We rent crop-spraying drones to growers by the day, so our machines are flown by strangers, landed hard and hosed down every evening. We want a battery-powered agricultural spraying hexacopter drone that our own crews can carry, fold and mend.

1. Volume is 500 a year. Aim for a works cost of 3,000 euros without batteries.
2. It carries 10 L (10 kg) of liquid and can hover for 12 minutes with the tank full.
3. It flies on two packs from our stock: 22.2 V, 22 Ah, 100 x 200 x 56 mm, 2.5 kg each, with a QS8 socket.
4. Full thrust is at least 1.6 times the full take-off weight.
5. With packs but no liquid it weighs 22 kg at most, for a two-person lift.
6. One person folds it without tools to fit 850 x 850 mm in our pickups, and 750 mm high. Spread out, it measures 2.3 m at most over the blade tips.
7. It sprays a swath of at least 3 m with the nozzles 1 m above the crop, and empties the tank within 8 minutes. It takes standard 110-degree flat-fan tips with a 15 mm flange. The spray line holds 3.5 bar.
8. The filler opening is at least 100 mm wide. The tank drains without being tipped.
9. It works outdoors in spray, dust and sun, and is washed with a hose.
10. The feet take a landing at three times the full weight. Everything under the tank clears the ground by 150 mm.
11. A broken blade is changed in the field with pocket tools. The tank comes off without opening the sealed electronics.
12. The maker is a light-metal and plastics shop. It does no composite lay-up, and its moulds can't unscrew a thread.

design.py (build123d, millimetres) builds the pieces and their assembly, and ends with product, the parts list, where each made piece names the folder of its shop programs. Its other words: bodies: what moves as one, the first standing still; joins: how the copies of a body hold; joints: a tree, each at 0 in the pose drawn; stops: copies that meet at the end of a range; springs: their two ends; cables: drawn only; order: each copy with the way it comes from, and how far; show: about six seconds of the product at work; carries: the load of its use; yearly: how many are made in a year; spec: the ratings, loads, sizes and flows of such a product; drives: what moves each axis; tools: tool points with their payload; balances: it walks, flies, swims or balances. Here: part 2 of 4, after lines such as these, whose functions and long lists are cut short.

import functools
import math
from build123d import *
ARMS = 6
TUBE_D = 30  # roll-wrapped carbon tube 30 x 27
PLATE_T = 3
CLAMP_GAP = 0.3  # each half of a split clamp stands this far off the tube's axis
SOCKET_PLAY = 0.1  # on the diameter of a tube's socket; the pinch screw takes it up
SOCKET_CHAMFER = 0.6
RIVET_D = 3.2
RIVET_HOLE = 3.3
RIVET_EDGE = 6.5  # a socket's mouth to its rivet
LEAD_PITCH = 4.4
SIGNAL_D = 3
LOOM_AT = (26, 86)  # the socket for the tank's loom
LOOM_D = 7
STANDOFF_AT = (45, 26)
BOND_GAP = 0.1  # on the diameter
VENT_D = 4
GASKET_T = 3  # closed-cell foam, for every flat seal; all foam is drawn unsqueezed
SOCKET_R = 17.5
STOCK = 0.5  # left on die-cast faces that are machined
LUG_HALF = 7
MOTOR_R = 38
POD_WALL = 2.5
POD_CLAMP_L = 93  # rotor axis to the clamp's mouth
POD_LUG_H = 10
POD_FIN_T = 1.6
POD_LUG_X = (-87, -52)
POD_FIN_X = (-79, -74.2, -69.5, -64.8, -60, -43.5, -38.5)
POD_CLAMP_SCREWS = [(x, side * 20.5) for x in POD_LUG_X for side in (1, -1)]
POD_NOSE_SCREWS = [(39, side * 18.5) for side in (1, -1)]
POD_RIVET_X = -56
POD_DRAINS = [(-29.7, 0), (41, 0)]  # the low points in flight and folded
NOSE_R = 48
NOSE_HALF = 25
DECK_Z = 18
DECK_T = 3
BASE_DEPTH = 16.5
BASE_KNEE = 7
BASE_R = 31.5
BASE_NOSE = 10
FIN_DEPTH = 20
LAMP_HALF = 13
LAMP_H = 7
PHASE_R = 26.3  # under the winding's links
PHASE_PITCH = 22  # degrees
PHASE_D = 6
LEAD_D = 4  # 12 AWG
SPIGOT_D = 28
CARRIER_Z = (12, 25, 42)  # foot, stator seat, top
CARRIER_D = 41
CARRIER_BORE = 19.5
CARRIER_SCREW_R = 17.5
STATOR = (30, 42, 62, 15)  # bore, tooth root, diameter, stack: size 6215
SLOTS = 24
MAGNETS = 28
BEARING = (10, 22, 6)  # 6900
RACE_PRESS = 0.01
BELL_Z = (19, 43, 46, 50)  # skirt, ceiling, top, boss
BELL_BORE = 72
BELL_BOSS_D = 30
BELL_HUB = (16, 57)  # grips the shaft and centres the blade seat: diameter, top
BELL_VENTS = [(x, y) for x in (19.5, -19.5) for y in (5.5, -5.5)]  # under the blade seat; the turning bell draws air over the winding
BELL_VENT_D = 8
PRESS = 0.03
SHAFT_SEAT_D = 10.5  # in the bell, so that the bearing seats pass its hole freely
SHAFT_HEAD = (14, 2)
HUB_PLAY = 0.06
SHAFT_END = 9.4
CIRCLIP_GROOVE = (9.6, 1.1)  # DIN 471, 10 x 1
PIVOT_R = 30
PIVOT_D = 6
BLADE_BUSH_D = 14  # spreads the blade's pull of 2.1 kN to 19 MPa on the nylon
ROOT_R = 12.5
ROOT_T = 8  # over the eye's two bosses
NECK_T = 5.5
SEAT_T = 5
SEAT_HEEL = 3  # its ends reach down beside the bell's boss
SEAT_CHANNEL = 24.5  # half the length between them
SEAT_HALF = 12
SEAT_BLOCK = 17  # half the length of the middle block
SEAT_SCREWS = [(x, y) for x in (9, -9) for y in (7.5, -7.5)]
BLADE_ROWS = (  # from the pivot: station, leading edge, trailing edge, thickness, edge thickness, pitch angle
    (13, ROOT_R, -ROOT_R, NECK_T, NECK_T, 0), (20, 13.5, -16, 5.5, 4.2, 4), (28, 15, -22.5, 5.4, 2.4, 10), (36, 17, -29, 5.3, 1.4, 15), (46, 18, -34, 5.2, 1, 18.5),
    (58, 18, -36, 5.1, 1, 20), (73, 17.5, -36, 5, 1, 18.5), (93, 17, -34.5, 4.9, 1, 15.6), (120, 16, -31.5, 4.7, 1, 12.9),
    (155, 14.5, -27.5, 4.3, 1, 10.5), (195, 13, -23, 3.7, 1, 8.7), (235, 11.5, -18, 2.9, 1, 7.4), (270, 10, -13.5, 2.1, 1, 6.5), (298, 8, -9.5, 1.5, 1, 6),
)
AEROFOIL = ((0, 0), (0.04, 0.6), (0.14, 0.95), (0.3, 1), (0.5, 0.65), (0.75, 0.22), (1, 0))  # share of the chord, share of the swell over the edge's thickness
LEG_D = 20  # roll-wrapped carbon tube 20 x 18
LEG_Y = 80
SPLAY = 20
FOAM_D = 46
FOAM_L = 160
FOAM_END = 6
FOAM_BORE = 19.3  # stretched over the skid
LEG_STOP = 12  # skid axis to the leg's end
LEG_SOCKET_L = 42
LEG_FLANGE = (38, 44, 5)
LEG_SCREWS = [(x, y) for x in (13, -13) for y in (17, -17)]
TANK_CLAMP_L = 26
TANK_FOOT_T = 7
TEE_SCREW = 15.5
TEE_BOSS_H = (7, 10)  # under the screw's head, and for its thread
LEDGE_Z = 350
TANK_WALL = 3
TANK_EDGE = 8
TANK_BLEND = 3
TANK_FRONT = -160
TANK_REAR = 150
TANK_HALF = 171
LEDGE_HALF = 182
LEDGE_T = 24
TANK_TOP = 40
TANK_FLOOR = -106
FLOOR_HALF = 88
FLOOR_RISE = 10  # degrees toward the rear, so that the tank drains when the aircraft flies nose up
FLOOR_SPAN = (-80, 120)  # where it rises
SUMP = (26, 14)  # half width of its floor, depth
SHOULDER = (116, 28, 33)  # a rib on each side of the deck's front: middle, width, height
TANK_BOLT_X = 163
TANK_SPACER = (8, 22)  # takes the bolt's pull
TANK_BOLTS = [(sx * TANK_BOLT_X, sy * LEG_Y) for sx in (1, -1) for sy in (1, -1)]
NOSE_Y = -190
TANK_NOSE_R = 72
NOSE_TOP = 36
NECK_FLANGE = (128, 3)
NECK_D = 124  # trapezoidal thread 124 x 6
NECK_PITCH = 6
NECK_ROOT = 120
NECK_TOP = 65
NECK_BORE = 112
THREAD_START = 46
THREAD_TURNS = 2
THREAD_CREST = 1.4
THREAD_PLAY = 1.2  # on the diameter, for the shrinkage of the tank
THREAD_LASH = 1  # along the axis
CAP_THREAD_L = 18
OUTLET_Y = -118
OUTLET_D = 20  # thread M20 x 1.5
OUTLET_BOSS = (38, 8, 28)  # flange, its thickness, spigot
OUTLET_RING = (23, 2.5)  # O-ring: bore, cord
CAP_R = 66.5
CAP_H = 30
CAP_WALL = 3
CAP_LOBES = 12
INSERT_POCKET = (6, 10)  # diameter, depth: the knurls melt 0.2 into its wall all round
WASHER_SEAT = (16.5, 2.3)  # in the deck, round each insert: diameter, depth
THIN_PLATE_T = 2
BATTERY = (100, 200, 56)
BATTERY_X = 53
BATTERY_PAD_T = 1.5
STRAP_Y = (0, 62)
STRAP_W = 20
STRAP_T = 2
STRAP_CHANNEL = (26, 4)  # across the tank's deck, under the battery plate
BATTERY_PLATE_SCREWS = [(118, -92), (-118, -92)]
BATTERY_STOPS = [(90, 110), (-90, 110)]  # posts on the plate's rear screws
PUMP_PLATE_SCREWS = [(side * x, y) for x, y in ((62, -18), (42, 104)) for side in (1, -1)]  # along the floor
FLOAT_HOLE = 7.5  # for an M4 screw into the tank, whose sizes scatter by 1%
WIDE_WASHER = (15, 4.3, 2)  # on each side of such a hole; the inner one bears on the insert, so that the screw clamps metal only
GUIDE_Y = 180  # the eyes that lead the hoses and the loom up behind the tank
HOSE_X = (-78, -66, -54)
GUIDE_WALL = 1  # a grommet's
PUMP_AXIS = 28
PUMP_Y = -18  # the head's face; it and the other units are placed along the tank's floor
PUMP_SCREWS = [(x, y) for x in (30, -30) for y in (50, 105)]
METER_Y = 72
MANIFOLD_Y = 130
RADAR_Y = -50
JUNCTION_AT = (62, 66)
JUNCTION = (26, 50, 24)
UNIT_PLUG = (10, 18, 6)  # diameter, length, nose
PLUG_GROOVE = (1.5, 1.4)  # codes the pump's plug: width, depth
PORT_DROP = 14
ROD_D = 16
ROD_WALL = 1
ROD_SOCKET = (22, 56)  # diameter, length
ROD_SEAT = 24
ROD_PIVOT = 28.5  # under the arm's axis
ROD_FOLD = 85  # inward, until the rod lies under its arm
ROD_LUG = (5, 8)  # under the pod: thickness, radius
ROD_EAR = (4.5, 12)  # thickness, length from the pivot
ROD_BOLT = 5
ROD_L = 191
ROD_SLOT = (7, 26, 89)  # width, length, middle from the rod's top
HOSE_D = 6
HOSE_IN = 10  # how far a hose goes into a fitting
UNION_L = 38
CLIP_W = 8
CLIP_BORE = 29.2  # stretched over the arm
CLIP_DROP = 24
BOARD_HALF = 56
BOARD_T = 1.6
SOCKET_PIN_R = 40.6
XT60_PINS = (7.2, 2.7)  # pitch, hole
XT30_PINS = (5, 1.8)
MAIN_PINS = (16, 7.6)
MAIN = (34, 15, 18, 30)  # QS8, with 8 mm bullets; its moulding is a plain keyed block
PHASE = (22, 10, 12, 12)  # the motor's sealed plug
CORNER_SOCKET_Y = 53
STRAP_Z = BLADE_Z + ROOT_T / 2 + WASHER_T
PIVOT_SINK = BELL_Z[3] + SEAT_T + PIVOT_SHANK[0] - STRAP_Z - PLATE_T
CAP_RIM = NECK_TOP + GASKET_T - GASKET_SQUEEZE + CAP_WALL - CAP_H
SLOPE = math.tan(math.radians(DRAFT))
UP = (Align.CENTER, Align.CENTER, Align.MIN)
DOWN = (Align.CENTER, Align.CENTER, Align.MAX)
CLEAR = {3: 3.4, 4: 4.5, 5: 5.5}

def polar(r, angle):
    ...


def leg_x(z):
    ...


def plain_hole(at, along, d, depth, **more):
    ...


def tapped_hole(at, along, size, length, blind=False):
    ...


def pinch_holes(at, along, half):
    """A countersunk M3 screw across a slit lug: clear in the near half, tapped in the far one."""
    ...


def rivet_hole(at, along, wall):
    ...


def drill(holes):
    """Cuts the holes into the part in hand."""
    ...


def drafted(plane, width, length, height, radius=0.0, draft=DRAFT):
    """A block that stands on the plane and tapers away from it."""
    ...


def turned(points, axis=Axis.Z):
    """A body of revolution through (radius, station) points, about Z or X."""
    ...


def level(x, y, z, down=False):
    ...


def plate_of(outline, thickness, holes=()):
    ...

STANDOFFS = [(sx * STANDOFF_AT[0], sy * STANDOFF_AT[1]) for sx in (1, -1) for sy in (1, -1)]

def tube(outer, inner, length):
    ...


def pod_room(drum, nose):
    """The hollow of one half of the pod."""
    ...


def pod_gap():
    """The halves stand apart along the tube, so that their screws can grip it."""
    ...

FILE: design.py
def pod_half(drum, nose_rows):
    """What both halves share: drum, lamp nose, and the finned clamp for the arm tube."""
    with BuildPart() as half:
        rings = [p for x in (-51, -47, -43) for p in ((SOCKET_R, x - 1.4), (SOCKET_R + 0.9, x - 0.6), (SOCKET_R + 0.9, x + 0.6), (SOCKET_R, x + 1.4))]
        add(turned([(0, -POD_CLAMP_L + 0.5), (SOCKET_R - 0.1, -POD_CLAMP_L + 0.5), (SOCKET_R, 1 - POD_CLAMP_L), *rings, (SOCKET_R, -39.5), (15.5, -37), (15.5, -25), (0, -25)], Axis.X))
        split(bisect_by=Plane.XY)
        add(drafted(level(0, 0, 0), 2 * POD_CLAMP_L - 2, 80, 20), mode=Mode.INTERSECT)
        add(drafted(level(-(POD_CLAMP_L + 25) / 2, 0, 0), POD_CLAMP_L - 25, 44, 3))
        add([drafted(level(x, 0, 0), 9, 51, POD_LUG_H, 2.5) for x in POD_LUG_X])
        add([drafted(level(x, 0, 0), POD_FIN_T + 0.4, 49, POD_LUG_H - 1) for x in POD_FIN_X])
        add(turned([(0, 0), (MOTOR_R + 0.4, 0), *drum, (0, drum[-1][1])]))
        with BuildPart() as nose:
            add(turned([(0, 0), *nose_rows, (0, nose_rows[-1][1])]))
            add(drafted(level(NOSE_R, 0, 0), NOSE_R + 10, 2 * NOSE_HALF, 20), mode=Mode.INTERSECT)
        add(pod_gap(), mode=Mode.SUBTRACT)
    return half.part


def pod_top_room():
    with BuildPart() as room:
        add(pod_room([(MOTOR_R - POD_WALL - 0.3, DECK_Z - DECK_T - 1.5), (MOTOR_R - POD_WALL - 1.8, DECK_Z - DECK_T)], 7))
        with Locations((0, 0, DECK_Z - DECK_T)):
            Cone(SPIGOT_D / 2 - 0.4, SPIGOT_D / 2 - 0.6, DECK_T + STOCK, align=UP)
    return room.part


@functools.cache
def pod_top_casting():
    with BuildPart() as casting:
        add(pod_half([(MOTOR_R - 0.1, DECK_Z + STOCK)], [(NOSE_R, 0), (NOSE_R - 0.3, 9), (MOTOR_R - 2, 16)]))
        add(pod_top_room(), mode=Mode.SUBTRACT)
    return casting.part


PHASE_AT = [polar(PHASE_R, 90 + n * PHASE_PITCH) for n in (1, 0, -1)]
CARRIER_SCREWS = [polar(CARRIER_SCREW_R, 45 + 90 * k) for k in range(4)]
POD_RIVET = rivet_hole((POD_RIVET_X, 0, SOCKET_R), (0, 0, -1), SOCKET_R - TUBE_D / 2)
POD_TOP_HOLES = [
    POD_RIVET,
    *[tapped_hole((x, y, CLAMP_GAP), (0, 0, 1), 3, POD_LUG_H) for x, y in POD_CLAMP_SCREWS],
    *[tapped_hole((x, y, 0), (0, 0, 1), 3, 7, blind=True) for x, y in POD_NOSE_SCREWS],
    *[plain_hole((x, y, DECK_Z), (0, 0, -1), CLEAR[3], DECK_T + 1) for x, y in CARRIER_SCREWS],
    *[plain_hole((x, y, DECK_Z), (0, 0, -1), PHASE_D, DECK_T + 1) for x, y in PHASE_AT],
]


def make_pod_top():
    with BuildPart() as top:
        add(pod_top_casting())
        with Locations((0, 0, DECK_Z)):
            Cylinder(MOTOR_R + 0.5, 2, align=UP, mode=Mode.SUBTRACT)
            Cylinder(SPIGOT_D / 2, DECK_T + 1, align=DOWN, mode=Mode.SUBTRACT)
        drill(POD_TOP_HOLES)
    return top.part


def pod_base_room():
    with BuildPart() as room:
        add(pod_room([(MOTOR_R - POD_WALL, BASE_KNEE - 0.8), (BASE_R - 1.2, BASE_DEPTH - POD_WALL)], BASE_NOSE - POD_WALL))
        add(drafted(level(NOSE_R, 0, 0), 12, 2 * LAMP_HALF, LAMP_H, draft=3))  # the lamp's window
    return room.part


@functools.cache
def pod_base_casting():
    with BuildPart() as casting:
        add(pod_half([(MOTOR_R + 0.2, BASE_KNEE), (BASE_R, BASE_DEPTH)], [(NOSE_R, 0), (NOSE_R - 0.4, BASE_NOSE)]))
        fin = drafted(level(29, 0, 0), 22, POD_FIN_T + 0.9, FIN_DEPTH - 1).split(Plane((MOTOR_R + 2, 0, BASE_KNEE), z_dir=(1, 0, 0.7)), Keep.BOTTOM)  # cooling fins, which run up the drum's sides
        add([Rot(0, 0, side * angle) * fin for angle in range(48, 133, 12) for side in (1, -1)])
        with Locations((0, 0, BASE_DEPTH - 1)):
            Cone(ROD_SOCKET[0] / 2 + 0.2, ROD_SOCKET[0] / 2, FIN_DEPTH - BASE_DEPTH + 1, align=UP)
        with BuildPart():  # the lug on which a spray rod folds
            with BuildSketch(Plane.XZ):
                with BuildLine():
                    round_end = CenterArc((0, ROD_PIVOT), ROD_LUG[1], 2, 176)
                    Polyline(round_end @ 1, (-ROD_LUG[1] - 0.3, FIN_DEPTH), (ROD_LUG[1] + 0.3, FIN_DEPTH), round_end @ 0)
                make_face()
            extrude(amount=ROD_LUG[0], both=True)
            add(drafted(level(0, 0, FIN_DEPTH), 30, ROD_LUG[0] + 1.6, 20), mode=Mode.INTERSECT)
        add(pod_base_room(), mode=Mode.SUBTRACT)
    return casting.part


POD_BASE_HOLES = [
    *[plain_hole((x, y, POD_LUG_H), (0, 0, -1), CLEAR[3], POD_LUG_H + 1) for x, y in POD_CLAMP_SCREWS],
    *[plain_hole((x, y, BASE_NOSE), (0, 0, -1), CLEAR[3], BASE_NOSE + 1) for x, y in POD_NOSE_SCREWS],
    *[plain_hole((x, y, 0), (0, 0, 1), 3, BASE_DEPTH + 1) for x, y in POD_DRAINS],
    plain_hole((0, ROD_LUG[0] / 2, ROD_PIVOT), (0, -1, 0), ROD_BOLT + 0.1, ROD_LUG[0] + 1),
]


def make_pod_base():
    with BuildPart() as base:
        add(pod_base_casting())
        with Locations(*[(0, side * (ROD_LUG[0] / 2 + 2), FIN_DEPTH) for side in (1, -1)]):
            Box(30, 4, 20, align=UP, mode=Mode.SUBTRACT)
        drill(POD_BASE_HOLES)
    return base.part


# ================================================================ Motor
CARRIER_HOLES = [tapped_hole((x, y, DECK_Z), (0, 0, 1), 3, CARRIER_Z[1] - DECK_Z) for x, y in CARRIER_SCREWS]
SPIGOT_PLAY = 0.04
STATOR_PLAY = 0.04
LEAD_IN = 0.4


def make_stator_carrier():
    (foot, seat, top), race, width, c = CARRIER_Z, BEARING[1] - RACE_PRESS, BEARING[2], LEAD_IN
    spigot, hub = (SPIGOT_D - SPIGOT_PLAY) / 2, (STATOR[0] - STATOR_PLAY) / 2
    with BuildPart() as carrier:
        add(turned([(race / 2 + c, foot), (spigot - c, foot), (spigot, foot + c), (spigot, DECK_Z), (CARRIER_D / 2, DECK_Z), (CARRIER_D / 2, seat), (hub, seat), (hub, top - c), (hub - c, top),
                    (race / 2 + c, top), (race / 2, top - c), (race / 2, top - width), (CARRIER_BORE / 2, top - width), (CARRIER_BORE / 2, foot + width), (race / 2, foot + width), (race / 2, foot + c)]))
        drill(CARRIER_HOLES)
    return carrier.part


BELL_HOLES = [
    *[tapped_hole((x, y, BELL_Z[3]), (0, 0, -1), 3, BELL_Z[3] - BELL_Z[1]) for x, y in SEAT_SCREWS],
    *[plain_hole((x, y, BELL_Z[2]), (0, 0, -1), BELL_VENT_D, BELL_Z[2] - BELL_Z[1] + 1) for x, y in BELL_VENTS],
]
BELL_EDGE = 1.2


def make_motor_bell():
    (skirt, ceiling, top, boss), (hub_d, hub_top), hole, c = BELL_Z, BELL_HUB, (SHAFT_SEAT_D - PRESS) / 2, LEAD_IN
    with BuildPart() as bell:  # balanced to G 6.3 with its shaft and magnets, by a dab of putty
        add(turned([(BELL_BORE / 2 + c, skirt), (MOTOR_R, skirt), (MOTOR_R, top - BELL_EDGE), (MOTOR_R - BELL_EDGE, top), (BELL_BOSS_D / 2, top), (BELL_BOSS_D / 2, boss),
                    (hub_d / 2, boss), (hub_d / 2, hub_top - c), (hub_d / 2 - c, hub_top), (hole + c, hub_top), (hole, hub_top - c), (hole, ceiling), (BELL_BORE / 2, ceiling), (BELL_BORE / 2, skirt + c)]))
        drill(BELL_HOLES)
    return bell.part


def make_motor_shaft():
    r, seat, (head_d, head_h), (groove_d, groove_w), c = BEARING[0] / 2, SHAFT_SEAT_D / 2, SHAFT_HEAD, CIRCLIP_GROOVE, LEAD_IN
    foot, step, top = CARRIER_Z[0], BELL_Z[1], BELL_HUB[1]
    return turned([(0, SHAFT_END), (r - c, SHAFT_END), (r, SHAFT_END + c), (r, foot - groove_w), (groove_d / 2, foot - groove_w), (groove_d / 2, foot), (r, foot), (r, step), (seat, step + 1),
                   (seat, top), (head_d / 2, top), (head_d / 2, top + head_h - c), (head_d / 2 - c, top + head_h), (0, top + head_h)])


def make_stator_core():
    bore, root, outer, stack = STATOR
    with BuildPart() as core:
        with BuildSketch():
            Circle(outer / 2)
            Circle(outer / 2 - 1.5, mode=Mode.SUBTRACT)
            with PolarLocations(outer / 2, SLOTS, start_angle=180 / SLOTS):
                Rectangle(5, 1.6, mode=Mode.SUBTRACT)
            with PolarLocations((root + outer) / 4 - 0.7, SLOTS):
                Rectangle((outer - root) / 2, 2.6)
            Circle(root / 2)
            Circle(bore / 2, mode=Mode.SUBTRACT)
        extrude(amount=stack)
    return core.part


def make_stator_winding():
    _, root, outer, stack = STATOR
    middle = (root + outer) / 4 - 0.7
    with BuildPart() as winding:
        with PolarLocations(middle, SLOTS):
            with Locations((0, 0, stack / 2)):
                Box(7.6, 5.2, stack + 4)
                Box(8, 2.6, stack, mode=Mode.SUBTRACT)
        add(Pos(0, 0, -3) * tube(2 * middle + 5, 2 * middle - 1, 1.5))  # the links between the coils
    return winding.part


def make_magnet_ring():
    yoke, height = BELL_BORE - STATOR_PLAY, BELL_Z[1] - CARRIER_Z[1]
    with BuildPart() as ring:
        add(tube(yoke, yoke - 4, height))
        with PolarLocations(STATOR[2] / 2 + 0.5, MAGNETS):
            Box(2.8, 5.8, STATOR[3], align=(Align.MIN, Align.CENTER, Align.MIN))
    return ring.part


def make_circlip():
    r = CIRCLIP_GROOVE[0] / 2
    with BuildPart() as clip:
        with BuildSketch():
            with Locations((0, 0.36)):
                Circle(r + 1.44)
            with Locations((0, -r - 0.8)):
                Rectangle(8.4, 3.4)
            Circle(r, mode=Mode.SUBTRACT)
            Rectangle(2.4, 2 * r, align=(Align.CENTER, Align.MAX), mode=Mode.SUBTRACT)
        extrude(amount=1)
    return clip.part


CONTROLLER_FOOT = POD_WALL - BASE_DEPTH  # from the tube's axis
CONTROLLER_FACE = CONTROLLER_FOOT + 7.5  # the top of the resin
BUNDLE_Z = -3  # the leads lie under the arm's axis, toward its hinge
BOOT_X = (-23, -18)  # the boots in which the leads leave the resin
SIGNAL_Y = -7
PHASE_PORT = Plane((13.5, 6, 3.5), x_dir=(1, 0, 0), z_dir=(0, -1, 0))  # the mouth of the motor's socket
PHASE_LATCH = (6, 1.2, 0.6, 4)  # width, thickness, height of its catch, and the catch's place behind the mouth


def make_motor_controller():
    """Board, capacitors and the ends of its supply, signal and lamp leads are cast in resin on a heat spreader: the pod drains, and holds no bare contact."""
    (end, root), (width, _, barb, reach), top = BOOT_X, PHASE_LATCH, PHASE[1] / 2
    with BuildPart() as drive:
        with Locations((0, 0, CONTROLLER_FOOT)):
            Cylinder(29, CONTROLLER_FACE - CONTROLLER_FOOT, align=UP)
        with Locations(Pos(0, -21, -4.7) * Rot(0, 90, 0), Pos(-9, 15, -4.7) * Rot(0, 90, 0)):
            Cylinder(5, 20)
        add(drafted(level(root + 6, -2, CONTROLLER_FACE), 13, 18, 7, 2))
        for y, d in ((LEAD_PITCH / 2, LEAD_D), (-LEAD_PITCH / 2, LEAD_D), (SIGNAL_Y, SIGNAL_D)):
            add(Pos(0, y, BUNDLE_Z) * turned([(0, end), (d / 2 + 0.6, end), (d / 2 + 1.2, root + 1), (0, root + 1)], Axis.X))
        with Locations((PHASE_PORT.origin.X, PHASE_PORT.origin.Y + 7, CONTROLLER_FACE)):
            Box(12, 8, PHASE_PORT.origin.Z - top - CONTROLLER_FACE, align=UP)
        add(PHASE_PORT * Pos(0, 0, -PHASE[2]) * xt_socket(PHASE))
        with BuildSketch(PHASE_PORT * Plane.YZ.location):
            Polygon((top, -reach), (top + barb, -reach), (top + barb, 0.5 - reach), (top, 2.5 - reach), align=None)
        extrude(amount=width / 2, both=True)
    return drive.part


def make_phase_plug():
    """Its nose carries a ribbed seal, which is drawn plain, and its latch snaps over the socket's catch."""
    (width, thick, barb, reach), top, length = PHASE_LATCH, PHASE[1] / 2, PHASE[3]
    under, tip = top + barb + 0.1, -reach - 2.5
    with BuildPart() as plug:
        add(xt_plug(PHASE))
        with BuildSketch(Plane.YZ):
            Polygon((top, length), (under + thick, length - 1), (under + thick, tip), (under, tip), (top + 0.1, -reach - 0.6), (top + 0.1, -reach - 0.1), (under, -reach - 0.1),
                    (under, length - 4), (top, length - 4), align=None)
        extrude(amount=width / 2, both=True)
    return plug.part


def make_arm_lamp():
    with BuildPart() as lamp:
        add(tube(2 * NOSE_R, 2 * NOSE_R - 9, LAMP_H))
        add(drafted(level(NOSE_R, 0, 0), 12, 2 * LAMP_HALF - 0.1, LAMP_H, draft=3), mode=Mode.INTERSECT)
    return lamp.part


# ================================================================ Propeller
SEAT_HOLES = [
    *[plain_hole((x, y, STRAP_Z - BELL_Z[3]), (0, 0, -1), CLEAR[3], STRAP_Z - BELL_Z[3] + 1) for x, y in SEAT_SCREWS],
    *[tapped_hole((side * PIVOT_R, 0, SEAT_T - PIVOT_SINK), (0, 0, -1), 4, SEAT_T + SEAT_HEEL - PIVOT_SINK) for side in (1, -1)],
]


def make_blade_seat():
    with BuildPart() as seat:
        with BuildSketch(Plane.XY.offset(-SEAT_HEEL)):
            SlotCenterToCenter(2 * PIVOT_R, 2 * SEAT_HALF)
        extrude(amount=SEAT_T + SEAT_HEEL)
        Box(2 * SEAT_CHANNEL, 2 * SEAT_HALF, SEAT_HEEL, align=DOWN, mode=Mode.SUBTRACT)
        with Locations((PIVOT_R, 0, SEAT_T), (-PIVOT_R, 0, SEAT_T)):
            Cylinder(PIVOT_D / 2, PIVOT_SINK, align=DOWN, mode=Mode.SUBTRACT)
        Box(2 * SEAT_BLOCK, 2 * SEAT_HALF, STRAP_Z - BELL_Z[3], align=UP)
        Cylinder((BELL_HUB[0] + HUB_PLAY) / 2, STRAP_Z, align=UP, mode=Mode.SUBTRACT)  # centres it on the bell's hub
        drill(SEAT_HOLES)
    return seat.part


STRAP_HOLES = [plain_hole((side * PIVOT_R, 0, PLATE_T), (0, 0, -1), PIVOT_D + 0.1, PLATE_T + 1) for side in (1, -1)]


def blade_strap_outline():
    with BuildSketch() as outline:
        SlotCenterToCenter(2 * PIVOT_R, 2 * SEAT_HALF)
        with Locations(*SEAT_SCREWS):
            Circle(CLEAR[3] / 2, mode=Mode.SUBTRACT)
        SlotOverall(42, 5, mode=Mode.SUBTRACT)
    return outline.sketch


def make_blade_strap():
    return plate_of(blade_strap_outline(), PLATE_T, STRAP_HOLES)


def blade_points(row, side):
    """Across the blade from its leading edge: the back (side 1), the face (-1), or the camber line (0)."""
    x, lead, trail, thick, edge, angle = row
    points = []
    for u, swell in AEROFOIL:
        y = lead + (trail - lead) * u
        camber = 0.006 * min(angle, 8) / 2 * (lead - trail) * 4 * u * (1 - u)
        points.append(Vector(x, y, (y + 6) * math.tan(math.radians(angle)) + camber + side * (edge + (thick - edge) * swell) / 2))
    return points


def blade_curve(row, side):
    return Edge.make_spline(blade_points(row, side), parameters=[0, 0.08, 0.19, 0.34, 0.52, 0.76, 1])


@functools.cache
def blade(hand):
    """Hand 1 lifts when it turns anticlockwise, seen from above. Blades are paired by their static moment."""
    sections = []
    for row in BLADE_ROWS:
        back, face = blade_curve(row, 1), blade_curve(row, -1)
        sections.append(Wire([back, Edge.make_line(back @ 1, face @ 1), face, Edge.make_line(face @ 0, back @ 0)]))
    with BuildPart() as wing:
        with BuildSketch():
            Circle(ROOT_R)
            Rectangle(BLADE_ROWS[0][0], 2 * ROOT_R, align=(Align.MIN, Align.CENTER))
        extrude(amount=NECK_T / 2, both=True)
        add(turned([(0, -ROOT_T / 2), (ROOT_R - 2, -ROOT_T / 2), (ROOT_R - 1, -NECK_T / 2), (ROOT_R - 1, NECK_T / 2), (ROOT_R - 2, ROOT_T / 2), (0, ROOT_T / 2)]))
        Cylinder((BLADE_BUSH_D - PRESS) / 2, ROOT_T, mode=Mode.SUBTRACT)
        add(Solid.make_loft(sections))
        if hand < 0:
            mirror(about=Plane.XZ, mode=Mode.REPLACE)
    return wing.part


def make_blade_ccw():
    return blade(1)


def make_blade_cw():
    return blade(-1)


BLADE_SWING = math.degrees(math.atan2(SEAT_HALF, SEAT_BLOCK - PIVOT_R) - math.asin(ROOT_R / math.hypot(SEAT_HALF, PIVOT_R - SEAT_BLOCK)))


# ================================================================ Undercarriage
LEG_BASE = Plane((0, 0, 0), x_dir=(math.cos(math.radians(SPLAY)), 0, math.sin(math.radians(SPLAY))), z_dir=(-math.sin(math.radians(SPLAY)), 0, math.cos(math.radians(SPLAY))))

LEG_LUG_X = -14.5
TANK_FOOT_X = leg_x(LEDGE_Z) - TANK_BOLT_X
LEG_FITTINGS = {"socket": (LEG_SOCKET_L, 0, LEG_FLANGE), "clamp": (TANK_CLAMP_L, TANK_FOOT_X / 2 + 3, (TANK_FOOT_X + 9, 18, TANK_FOOT_T))}  # length, middle and size of the foot


def leg_lug_face(length):
    return LUG_HALF + 1 - (length + 15 - 6) * SLOPE


@functools.cache
def leg_casting(kind):
    """A slit socket along z for a leg, on a foot that lies askew by the leg's splay."""
    length, middle, (foot_l, foot_w, foot_t) = LEG_FITTINGS[kind]
    with BuildPart() as casting:
        add(drafted(level(middle * LEG_BASE.x_dir.X - 1, 0, -15), foot_l * LEG_BASE.x_dir.X + 2, foot_w + 1, 45, 5))
        split(bisect_by=LEG_BASE.offset(foot_t), keep=Keep.BOTTOM)
        add(turned([(0, -15), (LEG_D / 2 + 2.6 + (length + 15) * SLOPE, -15), (LEG_D / 2 + 2.6, length), (0, length)]))
        add(drafted(level(LEG_LUG_X + 1, 0, -15), 15, 2 * LUG_HALF + 2, length + 14.5, 2))
        split(bisect_by=LEG_BASE)
        add(turned([(0, -15), (LEG_D / 2 - 0.4 - (length + 15) * 0.018, -15), (LEG_D / 2 - 0.4, length), (0, length)]), mode=Mode.SUBTRACT)
        add(drafted(level(-20, 0, length, down=True), 30, 3.6, length + 15, draft=1), mode=Mode.SUBTRACT)
    return casting.part


def leg_rivet(kind):
    wall = 2.6 + (RIVET_EDGE + RIVET_D) * SLOPE  # where the rim of its head meets the draft
    return rivet_hole((0, LEG_D / 2 + wall, LEG_FITTINGS[kind][0] - RIVET_EDGE), (0, -1, 0), wall)


def leg_holes(kind):
    length, _, (_, _, foot_t) = LEG_FITTINGS[kind]
    face, spots = leg_lug_face(length), (LEG_SCREWS if kind == "socket" else [(TANK_FOOT_X, 0)])
    return [
        plain_hole((0, 0, length), (0, 0, -1), LEG_D - 0.25, length + 6, ream=LEG_D + SOCKET_PLAY, countersink=LEG_D + SOCKET_PLAY + 2 * SOCKET_CHAMFER),
        *pinch_holes((LEG_LUG_X - 0.5, -face, length - 6), (0, 1, 0), face),
        leg_rivet(kind),
        *[tapped_hole(LEG_BASE.from_local_coords((x, y, 0)), LEG_BASE.z_dir, 3 if kind == "socket" else 5, foot_t) for x, y in spots],
    ]


def leg_fitting(kind):
    with BuildPart() as fitting:
        add(leg_casting(kind))
        drill(leg_holes(kind))
    return fitting.part


def make_leg_socket():
    return leg_fitting("socket")


def make_tank_clamp():
    return leg_fitting("clamp")


TEE_SIZE = (40, 44, 13)  # along the skid, up the leg, outside radius


def tee_room():
    """Troughs for the skid and the leg, a clear hole for one screw, and the pilot hole for the other."""
    length, height, r = TEE_SIZE
    with BuildPart() as room:
        Cylinder(LEG_D / 2, 2 * height, rotation=(-90, 0, 0), align=UP)
        add(drafted(level(0, LEG_STOP + height - LEG_D / 2 * SLOPE, 0), length, 2 * height, 2 * r), mode=Mode.INTERSECT)
        Cylinder(LEG_D / 2, 2 * length, rotation=(0, 90, 0))
        for side, d, boss in zip((1, -1), (3.2, 2.4), TEE_BOSS_H):
            with Locations((side * TEE_SCREW, TEE_SCREW)):
                Cylinder(d / 2, boss, align=UP)
    return room.part


def make_tee_half():
    """The skid lies along x and the leg along y; two halves face each other."""
    length, height, r = TEE_SIZE
    with BuildPart() as half:
        Cylinder(r, 2 * length, rotation=(0, 90, 0))
        Cylinder(r - 0.5, 2 * height, rotation=(-90, 0, 0), align=UP)
        add(drafted(level(0, 0, 0), length, 2 * height, 2 * r), mode=Mode.INTERSECT)
        add(drafted(level(0, TEE_SCREW - 2, 0), length - 3, 9, 3))
        for side, boss in zip((1, -1), TEE_BOSS_H):
            with Locations((side * TEE_SCREW, TEE_SCREW)):
                Cone(3.9, 3.7, boss, align=UP)
        split(bisect_by=Plane.XY.offset(CLAMP_GAP))
        add(tee_room(), mode=Mode.SUBTRACT)
    return half.part


def make_skid_sleeve():
    with BuildPart() as sleeve:
        Cylinder(FOAM_D / 2, FOAM_L, align=UP)
        fillet(sleeve.edges().filter_by(GeomType.CIRCLE), 9)
        Cylinder(FOAM_BORE / 2, FOAM_L - FOAM_END, align=UP, mode=Mode.SUBTRACT)
    return sleeve.part


# ================================================================ Tank
def facet(a, b, axis):
    """The outward plane through two points of a section along x ("x": y, z), y ("y": x, z) or z ("z": x, y); the solid lies to the left."""
    lift = {"x": lambda u, v: (0, u, v), "y": lambda u, v: (u, 0, v), "z": lambda u, v: (u, v, 0)}[axis]
    return Plane(lift(*a), z_dir=lift(b[1] - a[1], a[0] - b[0]))


def faceted(side, front, plan, radius, inset, stock=None):
    """A convex body with round edges, from its side view, the right half of its front view, and the right half of its plan."""
    planes = [facet(a, b, "x") for a, b in zip(side, side[1:])]
    for points, axis in ((front, "y"), (plan, "z")):
        for a, b in zip(points, points[1:]):
            planes += [facet(a, b, axis), facet((-b[0], b[1]), (-a[0], a[1]), axis)]
    with BuildPart() as body:
        add(stock) if stock else Box(600, 700, 400)
        for plane in planes:
            split(bisect_by=plane.offset(-inset), keep=Keep.BOTTOM)
        fillet(creases(body.part), radius - inset)
    return body.part


def creases(solid):
    """The edges where two faces meet at an angle."""
    normals = {}
    for face in solid.faces():
        for edge in face.edges():
            normals.setdefault(edge, []).append(face.normal_at(edge @ 0.5))
    return [edge for edge, pair in normals.items() if pair[0].dot(pair[-1]) < 0.999]


def thread_ridge(crest, root, start, width=THREAD_CREST, turns=THREAD_TURNS):
    """A right-hand ridge with flanks at 30 deg, between two radii."""
    foot = width / 2 + abs(crest - root) * math.tan(math.radians(30))
    with BuildPart() as turn:
        with BuildSketch(Plane.XZ):
            Polygon((root, -foot), (crest, -width / 2), (crest, width / 2), (root, foot), align=None)
        sweep(path=Edge.make_helix(NECK_PITCH, NECK_PITCH / 2, crest), is_frenet=True)
    return [Pos(0, 0, start + n * NECK_PITCH / 2) * Rot(0, 0, 180 * n) * turn.part for n in range(2 * turns)]


def floor_z(y):
    return TANK_FLOOR + (y - FLOOR_SPAN[0]) * math.tan(math.radians(FLOOR_RISE))


FLOOR = Pos(0, 0, floor_z(0)) * Rot(FLOOR_RISE, 0, 0)
SUMP_Z = TANK_FLOOR - SUMP[1]
DECK_SCREWS = BATTERY_PLATE_SCREWS + BATTERY_STOPS
DECK_INSERTS = [Pos(x, y, TANK_TOP - WIDE_WASHER[2]) for x, y in DECK_SCREWS]  # z looks out of the tank; the setting tool stops on the deck, so that the washer lies flush with it
FLOOR_INSERTS = [FLOOR * Pos(x, y, 0) * Rot(180, 0, 0) for x, y in PUMP_PLATE_SCREWS]


def insert_room(inset):
    """A blind pocket for an insert, and the skin that closes over it, so that the wet wall is not pierced."""
    r, depth = INSERT_POCKET[0] / 2, INSERT_POCKET[1]
    with BuildPart() as room:
        Cylinder(r + inset, depth + inset, align=DOWN)
        if inset:
            fillet(room.edges().sort_by(Axis.Z)[0], inset)
            Cone(r + inset, r + 2 * inset + 1, inset + 1, align=DOWN)
    return room.part


def washer_seat(inset):
    """Sinks the washer under the battery plate, so that the plate lies on the deck as well; z = 0 is the deck."""
    r, depth = (WASHER_SEAT[0] + inset) / 2, WASHER_SEAT[1] + inset
    return turned([(0, -depth), (r, -depth), (r + depth, 0), (0, 0)])


def strap_channel(inset):
    (width, depth), flank = STRAP_CHANNEL, 10
    with BuildPart() as channel:
        with BuildSketch(Plane.YZ) as section:
            Polygon((width / 2, -depth), (width / 2 + flank, flank - depth), (-width / 2 - flank, flank - depth), (-width / 2, -depth), align=None)
            fillet(section.vertices().group_by(Axis.Y)[0], TANK_BLEND)
            if inset:
                offset(amount=inset)
        extrude(amount=TANK_HALF, both=True)
    return channel.part


@functools.cache
def tank_body(inset):
    knee, (start, end), well, (rib_x, rib_w, rib_h) = -LEDGE_T - 1, FLOOR_SPAN, SUMP[0], SHOULDER
    with BuildPart() as nose_stock:
        with BuildSketch(Plane.XY.offset(-200)):
            with Locations((0, NOSE_Y + 100)):
                SlotCenterToCenter(200, 2 * (TANK_NOSE_R - inset), rotation=90)
        extrude(amount=400)
    with BuildPart() as body:
        add(faceted([(TANK_FRONT, 0), (TANK_FRONT, TANK_FLOOR), (start, TANK_FLOOR), (end, floor_z(end)), (TANK_REAR, knee - 10), (TANK_REAR, 0), (TANK_FRONT, 0)],
                    [(FLOOR_HALF, TANK_FLOOR), (TANK_HALF, knee), (TANK_HALF, 0)], [], TANK_EDGE, inset))  # the hull
        add(Pos(0, OUTLET_Y, 0) * faceted([(-well - 6, SUMP_Z + 40), (-well, SUMP_Z), (well, SUMP_Z), (well + 6, SUMP_Z + 40), (-well - 6, SUMP_Z + 40)],
                                          [(well, SUMP_Z), (well + 6, SUMP_Z + 40)], [], TANK_EDGE - 2, inset))  # the sump
        add(faceted([(-136, 0), (-136, -LEDGE_T - 8), (136, -LEDGE_T - 8), (136, 0), (-136, 0)], [(LEDGE_HALF, -LEDGE_T), (LEDGE_HALF, 0)],
                    [], TANK_EDGE - 1, inset))  # the ledges
        add(faceted([(TANK_FRONT + 9, 0), (TANK_FRONT + 9, -20), (TANK_REAR - 9, -20), (TANK_REAR - 9, 0), (128, TANK_TOP), (-110, TANK_TOP), (TANK_FRONT + 9, 0)],
                    [(152, -20), (152, -2), (134, TANK_TOP)], [], TANK_EDGE, inset))  # the deck for the batteries
        toe = TANK_FRONT + 14
        shoulder = faceted([(toe, 0), (-100, 0), (-100, rib_h), (toe + rib_h / 2, rib_h), (toe + 0.5, rib_h / 2), (toe, 0)], [(rib_w / 2, 0), (rib_w / 2 - 1, TANK_TOP)], [], TANK_EDGE - 2, inset)
        add([Pos(side * rib_x, 0, 0) * shoulder for side in (1, -1)])
        add(faceted([(NOSE_Y - TANK_NOSE_R, 2), (TANK_FRONT + 14, TANK_FLOOR + 12), (-100, TANK_FLOOR + 12), (-100, NOSE_TOP), (-300, NOSE_TOP)], [], [], TANK_EDGE, inset, nose_stock.part))
        fillet(creases(body.part), TANK_BLEND + inset)
        add([Pos(0, y, TANK_TOP) * strap_channel(inset) for y in STRAP_Y], mode=Mode.SUBTRACT)
        with BuildPart(mode=Mode.SUBTRACT) as pockets:  # a seat for each bolt's washer
            with BuildSketch(Plane.XY.offset(inset - TANK_SPACER[1])):
                with GridLocations(2 * (TANK_BOLT_X + 30), 2 * LEG_Y, 2, 2):
                    SlotCenterToCenter(60, 28 + 2 * inset)
            extrude(amount=-60)
            fillet(pockets.edges().group_by(Axis.Z)[-1], 3 + inset)
        fillet(creases(body.part), TANK_EDGE - 2 - inset)
        add([Pos(x, y, TANK_TOP) * washer_seat(inset) for x, y in DECK_SCREWS], mode=Mode.SUBTRACT)
        add([at * insert_room(inset) for at in DECK_INSERTS + FLOOR_INSERTS], mode=Mode.SUBTRACT)
        with Locations(*[(x, y, -LEDGE_T - 5) for x, y in TANK_BOLTS]):  # and a pillar through the ledge
            Cone(TANK_SPACER[0] / 2 + 1 + inset, TANK_SPACER[0] / 2 + 0.4 + inset, LEDGE_T + 10, align=UP, mode=Mode.SUBTRACT)
    return body.part


TANK_HOLES = [plain_hole((0, OUTLET_Y, SUMP_Z), (0, 0, 1), OUTLET_BOSS[2], TANK_WALL + 2)]


def make_tank():
    with BuildPart() as tank:
        add(tank_body(0))
        add(tank_body(TANK_WALL), mode=Mode.SUBTRACT)
        with Locations((0, NOSE_Y, NOSE_TOP)):
            Cylinder(NECK_ROOT / 2, 2 * TANK_WALL, align=DOWN, mode=Mode.SUBTRACT)
        drill(TANK_HOLES)
    return tank.part


NECK_FOOT = NOSE_TOP - TANK_WALL


def neck_core():
    return turned([(0, NECK_FOOT), (NECK_BORE / 2 + 0.6, NECK_FOOT), (NECK_BORE / 2, NECK_TOP), (0, NECK_TOP)])


def make_filler_neck():
    """Spin-welded into the tank, whose own mould could not leave a thread."""
    r, (flange, thick) = NECK_ROOT / 2, NECK_FLANGE
    with BuildPart() as neck:
        add(Rot(0, 0, 90) * turned([(0, NECK_FOOT), (r, NECK_FOOT), (r, NOSE_TOP), (flange / 2, NOSE_TOP), (flange / 2, NOSE_TOP + thick - 0.5), (r, NOSE_TOP + thick), (r, NECK_TOP), (0, NECK_TOP)]))
        add(thread_ridge(NECK_D / 2, r - 0.3, THREAD_START))
        add(neck_core(), mode=Mode.SUBTRACT)
    return neck.part


CAP_BORE = NECK_ROOT + THREAD_PLAY
CAP_MAJOR = NECK_D + THREAD_PLAY
CAP_RELIEF = CAP_MAJOR + 0.4
CAP_CEILING = CAP_H - CAP_WALL
CAP_GROOVE = THREAD_CREST + THREAD_LASH - THREAD_PLAY * math.tan(math.radians(30))  # its width at the floor
CAP_PHASE = THREAD_START - CAP_RIM + THREAD_LASH / 2 - 0.03  # its lower flank bears under the neck's ridge
VALVE_LIP = (5.4, 0.8)


@functools.cache
def filler_cap_moulding():
    with BuildPart() as cap:
        add(turned([(0, 0), (CAP_R, 0), (CAP_R - 0.4, CAP_H - 4), (CAP_R - 4, CAP_H - 0.5), (CAP_R - 11, CAP_H), (0, CAP_H)]))
        with PolarLocations(CAP_R + 18, CAP_LOBES, start_angle=180 / CAP_LOBES):  # the grip
            Cone(19.8, 20.3, CAP_H, align=UP, mode=Mode.SUBTRACT)
        with BuildSketch(Plane.XY.offset(CAP_H)) as panels:  # three sunk panels between spokes
            Circle(CAP_R - 14)
            Circle(18, mode=Mode.SUBTRACT)
            with PolarLocations(35, 3, start_angle=10):
                Rectangle(40, 12, mode=Mode.SUBTRACT)
            fillet(panels.vertices(), 3)
        extrude(amount=-1, mode=Mode.SUBTRACT)
        add(Pos(0, 0, CAP_H - 0.6) * tube(33, 30, 1), mode=Mode.SUBTRACT)  # a ring in the top of the middle boss
        Cone(CAP_BORE / 2 - 0.2, CAP_BORE / 2 - 0.7, CAP_CEILING, align=UP, mode=Mode.SUBTRACT)
        Cylinder(VENT_D / 2, CAP_H, align=UP, mode=Mode.SUBTRACT)  # for the air valve
        with Locations((0, 0, CAP_H)):
            Cylinder(VALVE_LIP[0] / 2, VALVE_LIP[1], align=DOWN, mode=Mode.SUBTRACT)
    return cap.part


def make_filler_cap():
    with BuildPart() as cap:  # the thread is turned, for want of an unscrewing core
        add(filler_cap_moulding())
        add(Rot(0, 0, 90) * turned([(0, 0), (CAP_BORE / 2, 0), (CAP_BORE / 2, CAP_THREAD_L), (CAP_RELIEF / 2, CAP_THREAD_L), (CAP_RELIEF / 2, CAP_CEILING), (0, CAP_CEILING)]), mode=Mode.SUBTRACT)
        for half_turn in thread_ridge(CAP_MAJOR / 2, CAP_BORE / 2 - 0.3, CAP_PHASE - 1.5 * NECK_PITCH, CAP_GROOVE, 4):
            add(Rot(0, 0, 180) * half_turn, mode=Mode.SUBTRACT)
    return cap.part


def make_air_valve():
    """A duckbill that lets air in as the tank drains, and no liquid out; z = 0 is the cap's ceiling."""
    lip, neck = VALVE_LIP[0] / 2, CAP_WALL - VALVE_LIP[1]
    return turned([(1.1, CAP_WALL), (lip, CAP_WALL), (lip, neck), (VENT_D / 2, neck), (VENT_D / 2, 0), (3, 0), (3, -1), (VENT_D / 2, -1), (0.6, -7), (0, -7), (0, -6), (1.1, -1)])


CAP_GASKET_D = (NECK_BORE - 2, CAP_RELIEF + 0.6)  # it stays in the cap, behind the thread


def make_cap_gasket():
    return tube(CAP_GASKET_D[1], CAP_GASKET_D[0], GASKET_T)


STRAP_X = BATTERY_X + BATTERY[0] / 2


def battery_plate_outline():
    left, right, rear = HOSE_X[0] - 12, LOOM_AT[0] + 14, GUIDE_Y + 10
    with BuildSketch() as outline:
        Polygon((132, -92), (132, 128), (right, 128), (right, rear), (left, rear), (left, 128), (-132, 128), (-132, -92), (-112, -112), (112, -112), align=None)
        fillet(outline.vertices(), 6)
        with Locations(*[(side * (STRAP_X + STRAP_T), y) for side in (1, -1) for y in STRAP_Y]):
            SlotOverall(STRAP_W + 8, 2 * STRAP_T + 1, rotation=90, mode=Mode.SUBTRACT)
        with Locations((BATTERY_X, 0), (-BATTERY_X, 0)):
            with GridLocations(0, 26, 1, 7):
                SlotOverall(80, 18, mode=Mode.SUBTRACT)
        with Locations(((left + right) / 2, 146)):
            SlotOverall(right - left - 20, 36, mode=Mode.SUBTRACT)
        with Locations(*[(x, GUIDE_Y) for x in HOSE_X]):
            Circle(HOSE_D / 2 + GUIDE_WALL, mode=Mode.SUBTRACT)
        with Locations((LOOM_AT[0], GUIDE_Y)):  # open to the edge, so that the loom lifts out with its plug on
            Circle(LOOM_D / 2 + GUIDE_WALL, mode=Mode.SUBTRACT)
            Rectangle(LOOM_D + 0.5, 12, align=(Align.CENTER, Align.MIN), mode=Mode.SUBTRACT)
        with Locations(*DECK_SCREWS):
            Circle(FLOAT_HOLE / 2, mode=Mode.SUBTRACT)
    return outline.sketch


def make_battery_plate():
    return plate_of(battery_plate_outline(), THIN_PLATE_T)


JUNCTION_SPAN = JUNCTION[1] / 2 + 5
UNIT_SCREWS = [
    *[(x, PUMP_Y + y) for x, y in PUMP_SCREWS],
    *[(HOSE_X[1] + side * 16, METER_Y) for side in (1, -1)],
    *[(HOSE_X[1] + side * 24, MANIFOLD_Y) for side in (1, -1)],
    *[(side * 38, RADAR_Y) for side in (1, -1)],
    *[(JUNCTION_AT[0], JUNCTION_AT[1] + side * JUNCTION_SPAN) for side in (1, -1)],
]
PUMP_PLATE_HOLES = [tapped_hole((x, y, 0), (0, 0, 1), 3, PLATE_T) for x, y in UNIT_SCREWS]


def pump_plate_outline():
    with BuildSketch() as outline:
        Polygon((46, -76), (76, -30), (76, 114), (-30, 114), (-30, 142), (-98, 142), (-98, 50), (-76, 28), (-76, -30), (-46, -76), align=None)
        fillet(outline.vertices(), 6)
        for at, size in (((0, RADAR_Y), (52, 34)), ((0, -6), (92, 34)), ((0, 60), (42, 70)), ((-71, 102), (34, 30))):
            with Locations(at):
                RectangleRounded(*size, 8, mode=Mode.SUBTRACT)
        with Locations(*PUMP_PLATE_SCREWS):
            Circle(FLOAT_HOLE / 2, mode=Mode.SUBTRACT)
    return outline.sketch


def make_pump_plate():
    return plate_of(pump_plate_outline(), PLATE_T, PUMP_PLATE_HOLES)


PACK_PORT = Plane((0, BATTERY[1] / 2, BATTERY[2] - 16), x_dir=(1, 0, 0), z_dir=(0, 1, 0))


def make_battery():
    with BuildPart() as battery:
        Box(*BATTERY, align=UP)
        fillet(battery.edges(), 3)
        extrude(PACK_PORT * xt_section(MAIN[0] - 2, MAIN[1] - 2), amount=-8, mode=Mode.SUBTRACT)  # the socket hangs on two short leads, and is drawn in the pack's end
    return battery.part


def make_battery_pad():
    return drafted(level(0, 0, 0), BATTERY[0] - 6, BATTERY[1] - 6, BATTERY_PAD_T, 3, draft=0)


def make_battery_strap():
    height = BATTERY[2] + BATTERY_PAD_T + THIN_PLATE_T
    with BuildPart() as strap:
        with BuildSketch(Plane.XZ):
            with Locations((0, height / 2)):
                RectangleRounded(2 * (STRAP_X + STRAP_T), height + 2 * STRAP_T, 0.8 + STRAP_T)
                RectangleRounded(2 * STRAP_X, height, 0.8, mode=Mode.SUBTRACT)
        extrude(amount=STRAP_W / 2, both=True)
    return strap.part


# ================================================================ Spray gear
OUTLET_DROP = 44
RING_SEAT = 0.76 * OUTLET_RING[1]  # the depth of the O-ring's groove


def make_outlet_boss():
    """Spin-welded into the sump, flush with its inside."""
    flange, thick, spigot = OUTLET_BOSS
    return turned([(OUTLET_D / 2, -thick), (flange / 2, -thick), (flange / 2, 0), (spigot / 2, 0), (spigot / 2, TANK_WALL), (OUTLET_D / 2, TANK_WALL)])


def make_tank_outlet():
    """Screws into the boss by hand, and comes out to drain the tank and clean the strainer; a push-in elbow swivels below."""
    r, seat, (bore, cord) = OUTLET_D / 2, -OUTLET_BOSS[1], OUTLET_RING
    with BuildPart() as outlet:
        add(turned([(0, 22), (r - 2, 22), (r - 1, 20), (r - 1, TANK_WALL), (r, TANK_WALL - 1), (r, seat), (17, seat), (17, -18), (12, -20), (12, -30), (9.5, -32),
                    (9.5, -OUTLET_DROP - 7), (6, -OUTLET_DROP - 11), (0, -OUTLET_DROP - 11)]))
        add(Pos(0, 0, seat - RING_SEAT) * tube(bore + 2.7 * cord, bore, RING_SEAT), mode=Mode.SUBTRACT)
        with Locations(Pos(0, 0, -OUTLET_DROP) * Rot(0, 90, 0)):
            Cylinder(9, 26, align=UP)
            Cylinder(6, 26, align=UP, mode=Mode.SUBTRACT)
        with Locations((0, 0, -OUTLET_DROP)):
            Cylinder(6.5, OUTLET_DROP + 19, align=UP, mode=Mode.SUBTRACT)
        with Locations((0, 0, TANK_WALL)):
            Box(30, 4, 14, align=UP, mode=Mode.SUBTRACT)
            Box(4, 30, 14, align=UP, mode=Mode.SUBTRACT)
    return outlet.part


PUMP_PORT_Y = 17
ALONG_Y = Rot(-90, 0, 0)
PUMP_SHAFT = Pos(0, 10, PUMP_AXIS) * ALONG_Y


def make_pump():
    """The diaphragm head, the motor behind it, and their foot."""
    with BuildPart() as pump:
        with BuildSketch(Plane.XZ):
            with Locations((0, PUMP_AXIS)):
                RectangleRounded(48, 48, 8)
        extrude(amount=-34)
        with Locations(Pos(0, 34, PUMP_AXIS) * ALONG_Y):
            Cylinder(23.5, 89, align=UP)
        with Locations((0, 77.5, 0)):
            Box(70, 67, 3, align=UP)
            Box(24, 67, 9, align=UP)
        for side, d, hose in ((-1, 10.5, 12), (1, 6.5, 8)):  # inlet and outlet, each with a union nut that grips its hose
            port = Pos(0, PUMP_PORT_Y, PUMP_AXIS) * Rot(0, side * 90, 0)
            add(port * turned([(0, 0), (hose / 2 + 2.5, 0), (hose / 2 + 2.5, 38), (0, 38)]))
            add(port * turned([(0, 0), (d / 2 - 1, 0), (d / 2 - 1, 38 - HOSE_IN), (hose / 2, 38 - HOSE_IN), (hose / 2, 38), (0, 38)]), mode=Mode.SUBTRACT)
        add(PUMP_SHAFT * turned([(0, -0.1), (17, -0.1), (17, 18), (4.05, 18), (4.05, 25.9), (15.2, 25.9), (15.2, 86.1), (0, 86.1)]), mode=Mode.SUBTRACT)
        with Locations(*PUMP_SCREWS):
            Cylinder(CLEAR[3] / 2, 3, align=UP, mode=Mode.SUBTRACT)
    return pump.part


def make_pump_rotor():
    with BuildPart() as rotor:  # with the eccentric that works the diaphragm
        add(turned([(0, 0), (4, 0), (4, 26), (15, 26), (15, 86), (0, 86)]))
        with Locations((2, 0, 4)):
            Cylinder(10, 10, align=UP)
    return rotor.part


def lugged(body, span, width):
    """A small unit on a foot with two screw holes."""
    with BuildPart() as unit:
        add(body)
        with BuildSketch():
            SlotCenterToCenter(2 * span, width)
        extrude(amount=3)
        with Locations((span, 0), (-span, 0)):
            Cylinder(CLEAR[3] / 2, 3, align=UP, mode=Mode.SUBTRACT)
    return unit.part


def make_flow_meter():
    with BuildPart() as meter:
        Cylinder(12.5, 25, align=UP)
        with Locations(Pos(0, 0, PORT_DROP) * ALONG_Y):
            Cylinder(6, 48)
            Cylinder(4, 48, mode=Mode.SUBTRACT)
    return lugged(meter.part, 16, 9)


def make_manifold():
    with BuildPart() as manifold:
        Box(40, 16, PORT_DROP + 7, align=UP)
        for x, way, d in ((0, -1, 8), *[(x - HOSE_X[1], 1, HOSE_D) for x in HOSE_X]):
            with Locations(Plane((x, 0, PORT_DROP), z_dir=(0, way, 0))):
                Cylinder(d / 2 + 2.5, 18, align=UP)
                Cylinder(d / 2, 18, align=UP, mode=Mode.SUBTRACT)
        with Locations((0, 0, PORT_DROP)):
            Box(32, 9, 9, mode=Mode.SUBTRACT)
    return lugged(manifold.part, 24, 9)


def make_radar():
    """Its face is cut at a slant, so that it looks straight down from the sloping floor."""
    with BuildPart() as radar:
        add(drafted(level(0, 0, 0), 62, 52, 30, 6, draft=3))
        split(bisect_by=Plane.XY.rotated((FLOOR_RISE, 0, 0)).offset(20), keep=Keep.BOTTOM)
    return lugged(radar.part, 38, 10)


UNIT_PORTS = [Plane((x, end * JUNCTION[1] / 2, z), z_dir=(0, end, 0)) for x, z, end in ((6.5, 9, 1), (-6.5, 9, 1), (0, 15, -1))]  # flow meter, pump, and radar, whose nut turns well over the box's screw
SENSOR_PORTS, PUMP_LEAD_PORT = UNIT_PORTS[::2], UNIT_PORTS[1]  # 5 V, and the packs' voltage


def make_junction_box():
    """Gathers the three units' leads into the tank's loom."""
    with BuildPart() as box:
        add(Rot(0, 0, 90) * lugged(drafted(level(0, 0, 0), JUNCTION[1], JUNCTION[0], JUNCTION[2], 1, draft=0), JUNCTION_SPAN, 9))
        for port, nose in zip(UNIT_PORTS, (keyed_nose, grooved_nose, keyed_nose)):
            extrude(port * nose(UNIT_PLUG[0] - 3), amount=-UNIT_PLUG[2], mode=Mode.SUBTRACT)
    return box.part


def keyed_nose(d):
    """A round plug's nose, with the flat that keys it."""
    with BuildSketch() as nose:
        Circle(d / 2)
        with Locations((0.4 * d, 0)):
            Rectangle(d, d, align=(Align.MIN, Align.CENTER), mode=Mode.SUBTRACT)
    return nose.sketch


def grooved_nose(d):
    """The pump's coding, a groove in place of the flat: its plug and the 5 V ones don't enter each other's ports."""
    with BuildSketch() as nose:
        Circle(d / 2)
        with Locations((d / 2 - PLUG_GROOVE[1], 0)):
            Rectangle(d, PLUG_GROOVE[0], align=(Align.MIN, Align.CENTER), mode=Mode.SUBTRACT)
    return nose.sketch


def round_plug(d, length, nose_d, nose_l, nose=keyed_nose):
    with BuildPart() as plug:  # its coupling nut is drawn as a plain grip
        add(turned([(0, 0), (d / 2, 0), (d / 2, 0.5 * length), (0.4 * d, 0.55 * length), (0.35 * d, length), (0, length)]))
        extrude(nose(nose_d + PRESS), amount=-nose_l)
    return plug.part


ROD_TOP = FIN_DEPTH + ROD_SEAT  # depths under the arm's axis
ROD_END = ROD_TOP + ROD_L
ROD_MOUTH = FIN_DEPTH + ROD_SOCKET[1]
ROD_RIVET = ROD_MOUTH - 2 * RIVET_EDGE
ROD_FORK = ROD_LUG[0] / 2 + ROD_EAR[0]  # half the width over the ears


def rod_ear():
    """About the pivot: a flat that meets the pod when the rod is plumb, and a flank that meets it when the rod is folded."""
    stop, r, length = ROD_PIVOT - FIN_DEPTH, ROD_SOCKET[0] / 2, ROD_EAR[1]
    flank = lambda z: (-(stop - z * math.cos(math.radians(ROD_FOLD))) / math.sin(math.radians(ROD_FOLD)), z)
    with BuildSketch() as ear:
        with BuildLine():
            round_end = CenterArc((0, 0), stop - 0.3, 90, 85)
            Polyline(round_end @ 1, flank(-4), flank(-length), (r + 1, -length), (r + 1, stop), (3, stop), round_end @ 0)
        make_face()
    return ear.sketch


def rod_socket_bore():
    r, seat, mouth = (ROD_D + SOCKET_PLAY) / 2, ROD_PIVOT - ROD_TOP, ROD_PIVOT - ROD_MOUTH
    return turned([(0, seat), (r, seat), (r, mouth + SOCKET_CHAMFER), (r + SOCKET_CHAMFER, mouth), (0, mouth)])


def make_rod_socket():
    """A fork on the pod's lug, about its pivot. Disc springs pinch its ears with 0.65 kN: 1.6 N m of friction holds the rod down or folded, and lets it give to a knock."""
    r, length, mouth = ROD_SOCKET[0] / 2, ROD_EAR[1], ROD_PIVOT - ROD_MOUTH
    with BuildPart() as socket:
        add(turned([(0, mouth), (r - 1, mouth), (r, mouth + 1.5), (r, -length - 3), (r - 0.3, -length), (0, -length)]))
        with BuildPart():
            extrude(Plane.XZ * rod_ear(), amount=ROD_FORK, both=True)
            Cylinder(r - 0.3, 4 * length, mode=Mode.INTERSECT)
            Box(4 * r, ROD_LUG[0], 4 * length, mode=Mode.SUBTRACT)
            Cylinder(ROD_BOLT / 2 + 0.1, 4 * r, rotation=(90, 0, 0), mode=Mode.SUBTRACT)
        add(rod_socket_bore(), mode=Mode.SUBTRACT)
        with Locations(Plane((0, 0, ROD_PIVOT - ROD_RIVET), z_dir=(0, 1, 0))):
            Cylinder(RIVET_HOLE / 2, r + 1, align=UP, mode=Mode.SUBTRACT)
    return socket.part


ROD_HOLES = [rivet_hole((ROD_D / 2, 0, ROD_RIVET - ROD_TOP), (-1, 0, 0), ROD_D)]


def make_drop_rod():
    width, length, middle = ROD_SLOT
    with BuildPart() as rod:
        add(tube(ROD_D, ROD_D - 2 * ROD_WALL, ROD_L))
        with BuildSketch(Plane.YZ):  # the hose goes in here
            with Locations((0, middle)):
                SlotOverall(length, width, rotation=90)
        extrude(amount=-ROD_D, mode=Mode.SUBTRACT)
        drill(ROD_HOLES)
    return rod.part


def make_union():
    grip = 14
    return turned([(HOSE_D / 2, 0), (6, 0), (6, 2), (4.5, 2), (4.5, 3), (6.5, 3), (6.5, 14), (5.5, 15), (5.5, UNION_L - 15), (6.5, UNION_L - 14), (6.5, UNION_L - 3), (4.5, UNION_L - 3),
                   (4.5, UNION_L - 2), (6, UNION_L - 2), (6, UNION_L), (HOSE_D / 2, UNION_L), (HOSE_D / 2, UNION_L - grip), (2, UNION_L - grip), (2, grip), (HOSE_D / 2, grip)])


VALVE_DROP = 26  # depths under the rod's end
NOZZLE_DROP = 62
TIP_FLANGE = (15, 2.5)  # of the round tips that bayonet caps take: diameter, thickness with its gasket
TIP_D = 12
TIP_L = 24  # with its strainer, from the body's end
TIP_PLAY = 0.1


def make_nozzle_body():
    """With its anti-drip valve to one side; z = 0 is the rod's end."""
    with BuildPart() as body:
        add(turned([(0, 27), (10.5, 27), (10.5, -14), (8.5, -16), (8.5, -44), (10, -45), (10, -52), (13.5, -54), (13.5, -NOZZLE_DROP), (0, -NOZZLE_DROP)]))
        add(Pos(0, 0, -VALVE_DROP) * turned([(0, 0), (7.5, 0), (7.5, 16), (14, 17), (14, 28), (9, 29), (9, 43), (7, 45), (0, 45)], Axis.X))
        for k in range(3):  # ribs on the valve's nut
            with Locations(Pos(22.5, 0, -VALVE_DROP) * Rot(60 * k + 30, 0, 0)):
                Box(10, 5, 33)
        add(turned([(0, 27), ((ROD_D + BOND_GAP) / 2, 27), ((ROD_D + BOND_GAP) / 2, 0), (HOSE_D / 2, 0), (HOSE_D / 2, -10), (2, -10), (2, -NOZZLE_DROP), (0, -NOZZLE_DROP)]), mode=Mode.SUBTRACT)
    return body.part


def make_nozzle_cap():
    """Bayonet cap with two wings, which clamps the tip's flange on its gasket at any angle; z = 0 is the body's end."""
    bore, seat, floor = (TIP_D + TIP_PLAY) / 2, (TIP_FLANGE[0] + TIP_PLAY) / 2, -TIP_FLANGE[1]
    with BuildPart() as cap:
        add(turned([(13.5, 4), (15.5, 4), (15.5, -12), (13, -19), (bore, -19), (bore, floor), (seat, floor), (seat, 0), (13.5, 0)]))
        with Locations((0, 17, -9), (0, -17, -9)):
            Box(3, 6, 20)
    return cap.part


def make_nozzle_tip():
    """Its slit, and so its fan, lies along x; a spanner on two flats holds it so while the cap is locked."""
    r, (flange, thick) = TIP_D / 2, TIP_FLANGE
    with BuildPart() as tip:
        add(turned([(2, 0), (flange / 2, 0), (flange / 2, -thick), (r, -thick), (r, 5 - TIP_L), (r - 1, -TIP_L), (1, -TIP_L)]))
        with Locations((0, 0, -TIP_L)):
            Box(TIP_D, 1.2, 4, mode=Mode.SUBTRACT)
            with GridLocations(0, TIP_D, 1, 2):
                Box(TIP_D, 4, 8, mode=Mode.SUBTRACT)
    return tip.part


def make_hose_clip():
    with BuildPart() as clip:
        with BuildSketch() as outline:
            Circle(TUBE_D / 2 + 2.5)
            Rectangle(11, CLIP_DROP + 6, align=(Align.CENTER, Align.MAX))
            fillet(outline.vertices().group_by(Axis.Y)[0], 3)
            Circle(CLIP_BORE / 2, mode=Mode.SUBTRACT)
            with Locations((0, -CLIP_DROP)):
                Circle(HOSE_D / 2 + 0.25, mode=Mode.SUBTRACT)
        extrude(amount=CLIP_W / 2, both=True)
    return clip.part


# ================================================================ Electrics
def make_power_board():
    with BuildPart() as board:
        with BuildSketch():
            RegularPolygon(BOARD_HALF, 6, major_radius=False, rotation=30)
            with Locations(*STANDOFFS):
                Circle(1.6, mode=Mode.SUBTRACT)
            with GridLocations(MAIN_PINS[0], 0, 2, 1):
                Circle(MAIN_PINS[1] / 2, mode=Mode.SUBTRACT)
            with Locations(*[(side * XT30_PINS[0] / 2, -CORNER_SOCKET_Y) for side in (1, -1)]):
                Circle(XT30_PINS[1] / 2, mode=Mode.SUBTRACT)
            with PolarLocations(SOCKET_PIN_R, ARMS):
                with GridLocations(0, XT60_PINS[0], 1, 2):
                    Circle(XT60_PINS[1] / 2, mode=Mode.SUBTRACT)
        extrude(amount=BOARD_T)
    return board.part

def controller_plate_outline():
    with BuildSketch() as outline:
        RectangleRounded(2 * STANDOFF_AT[0] + 14, 2 * STANDOFF_AT[1] + 14, 7)
        RectangleRounded(52, 98, 14, align=(Align.CENTER, Align.MAX))
        with Locations(*STANDOFFS):
            Circle(CLEAR[3] / 2, mode=Mode.SUBTRACT)
        with Locations((0, 0), (0, RECEIVER_Y)):
            Circle(11, mode=Mode.SUBTRACT)
    return outline.sketch


def make_controller_plate():
    return plate_of(controller_plate_outline(), THIN_PLATE_T)


CONTROLLER = (54, 42, 16)
PAD_T = 3
GNSS_AT = (-109, 18)  # here the leads give the compass under 5 uT in hover, where the earth gives 45
GNSS_STAND = 29
GNSS_R = 21
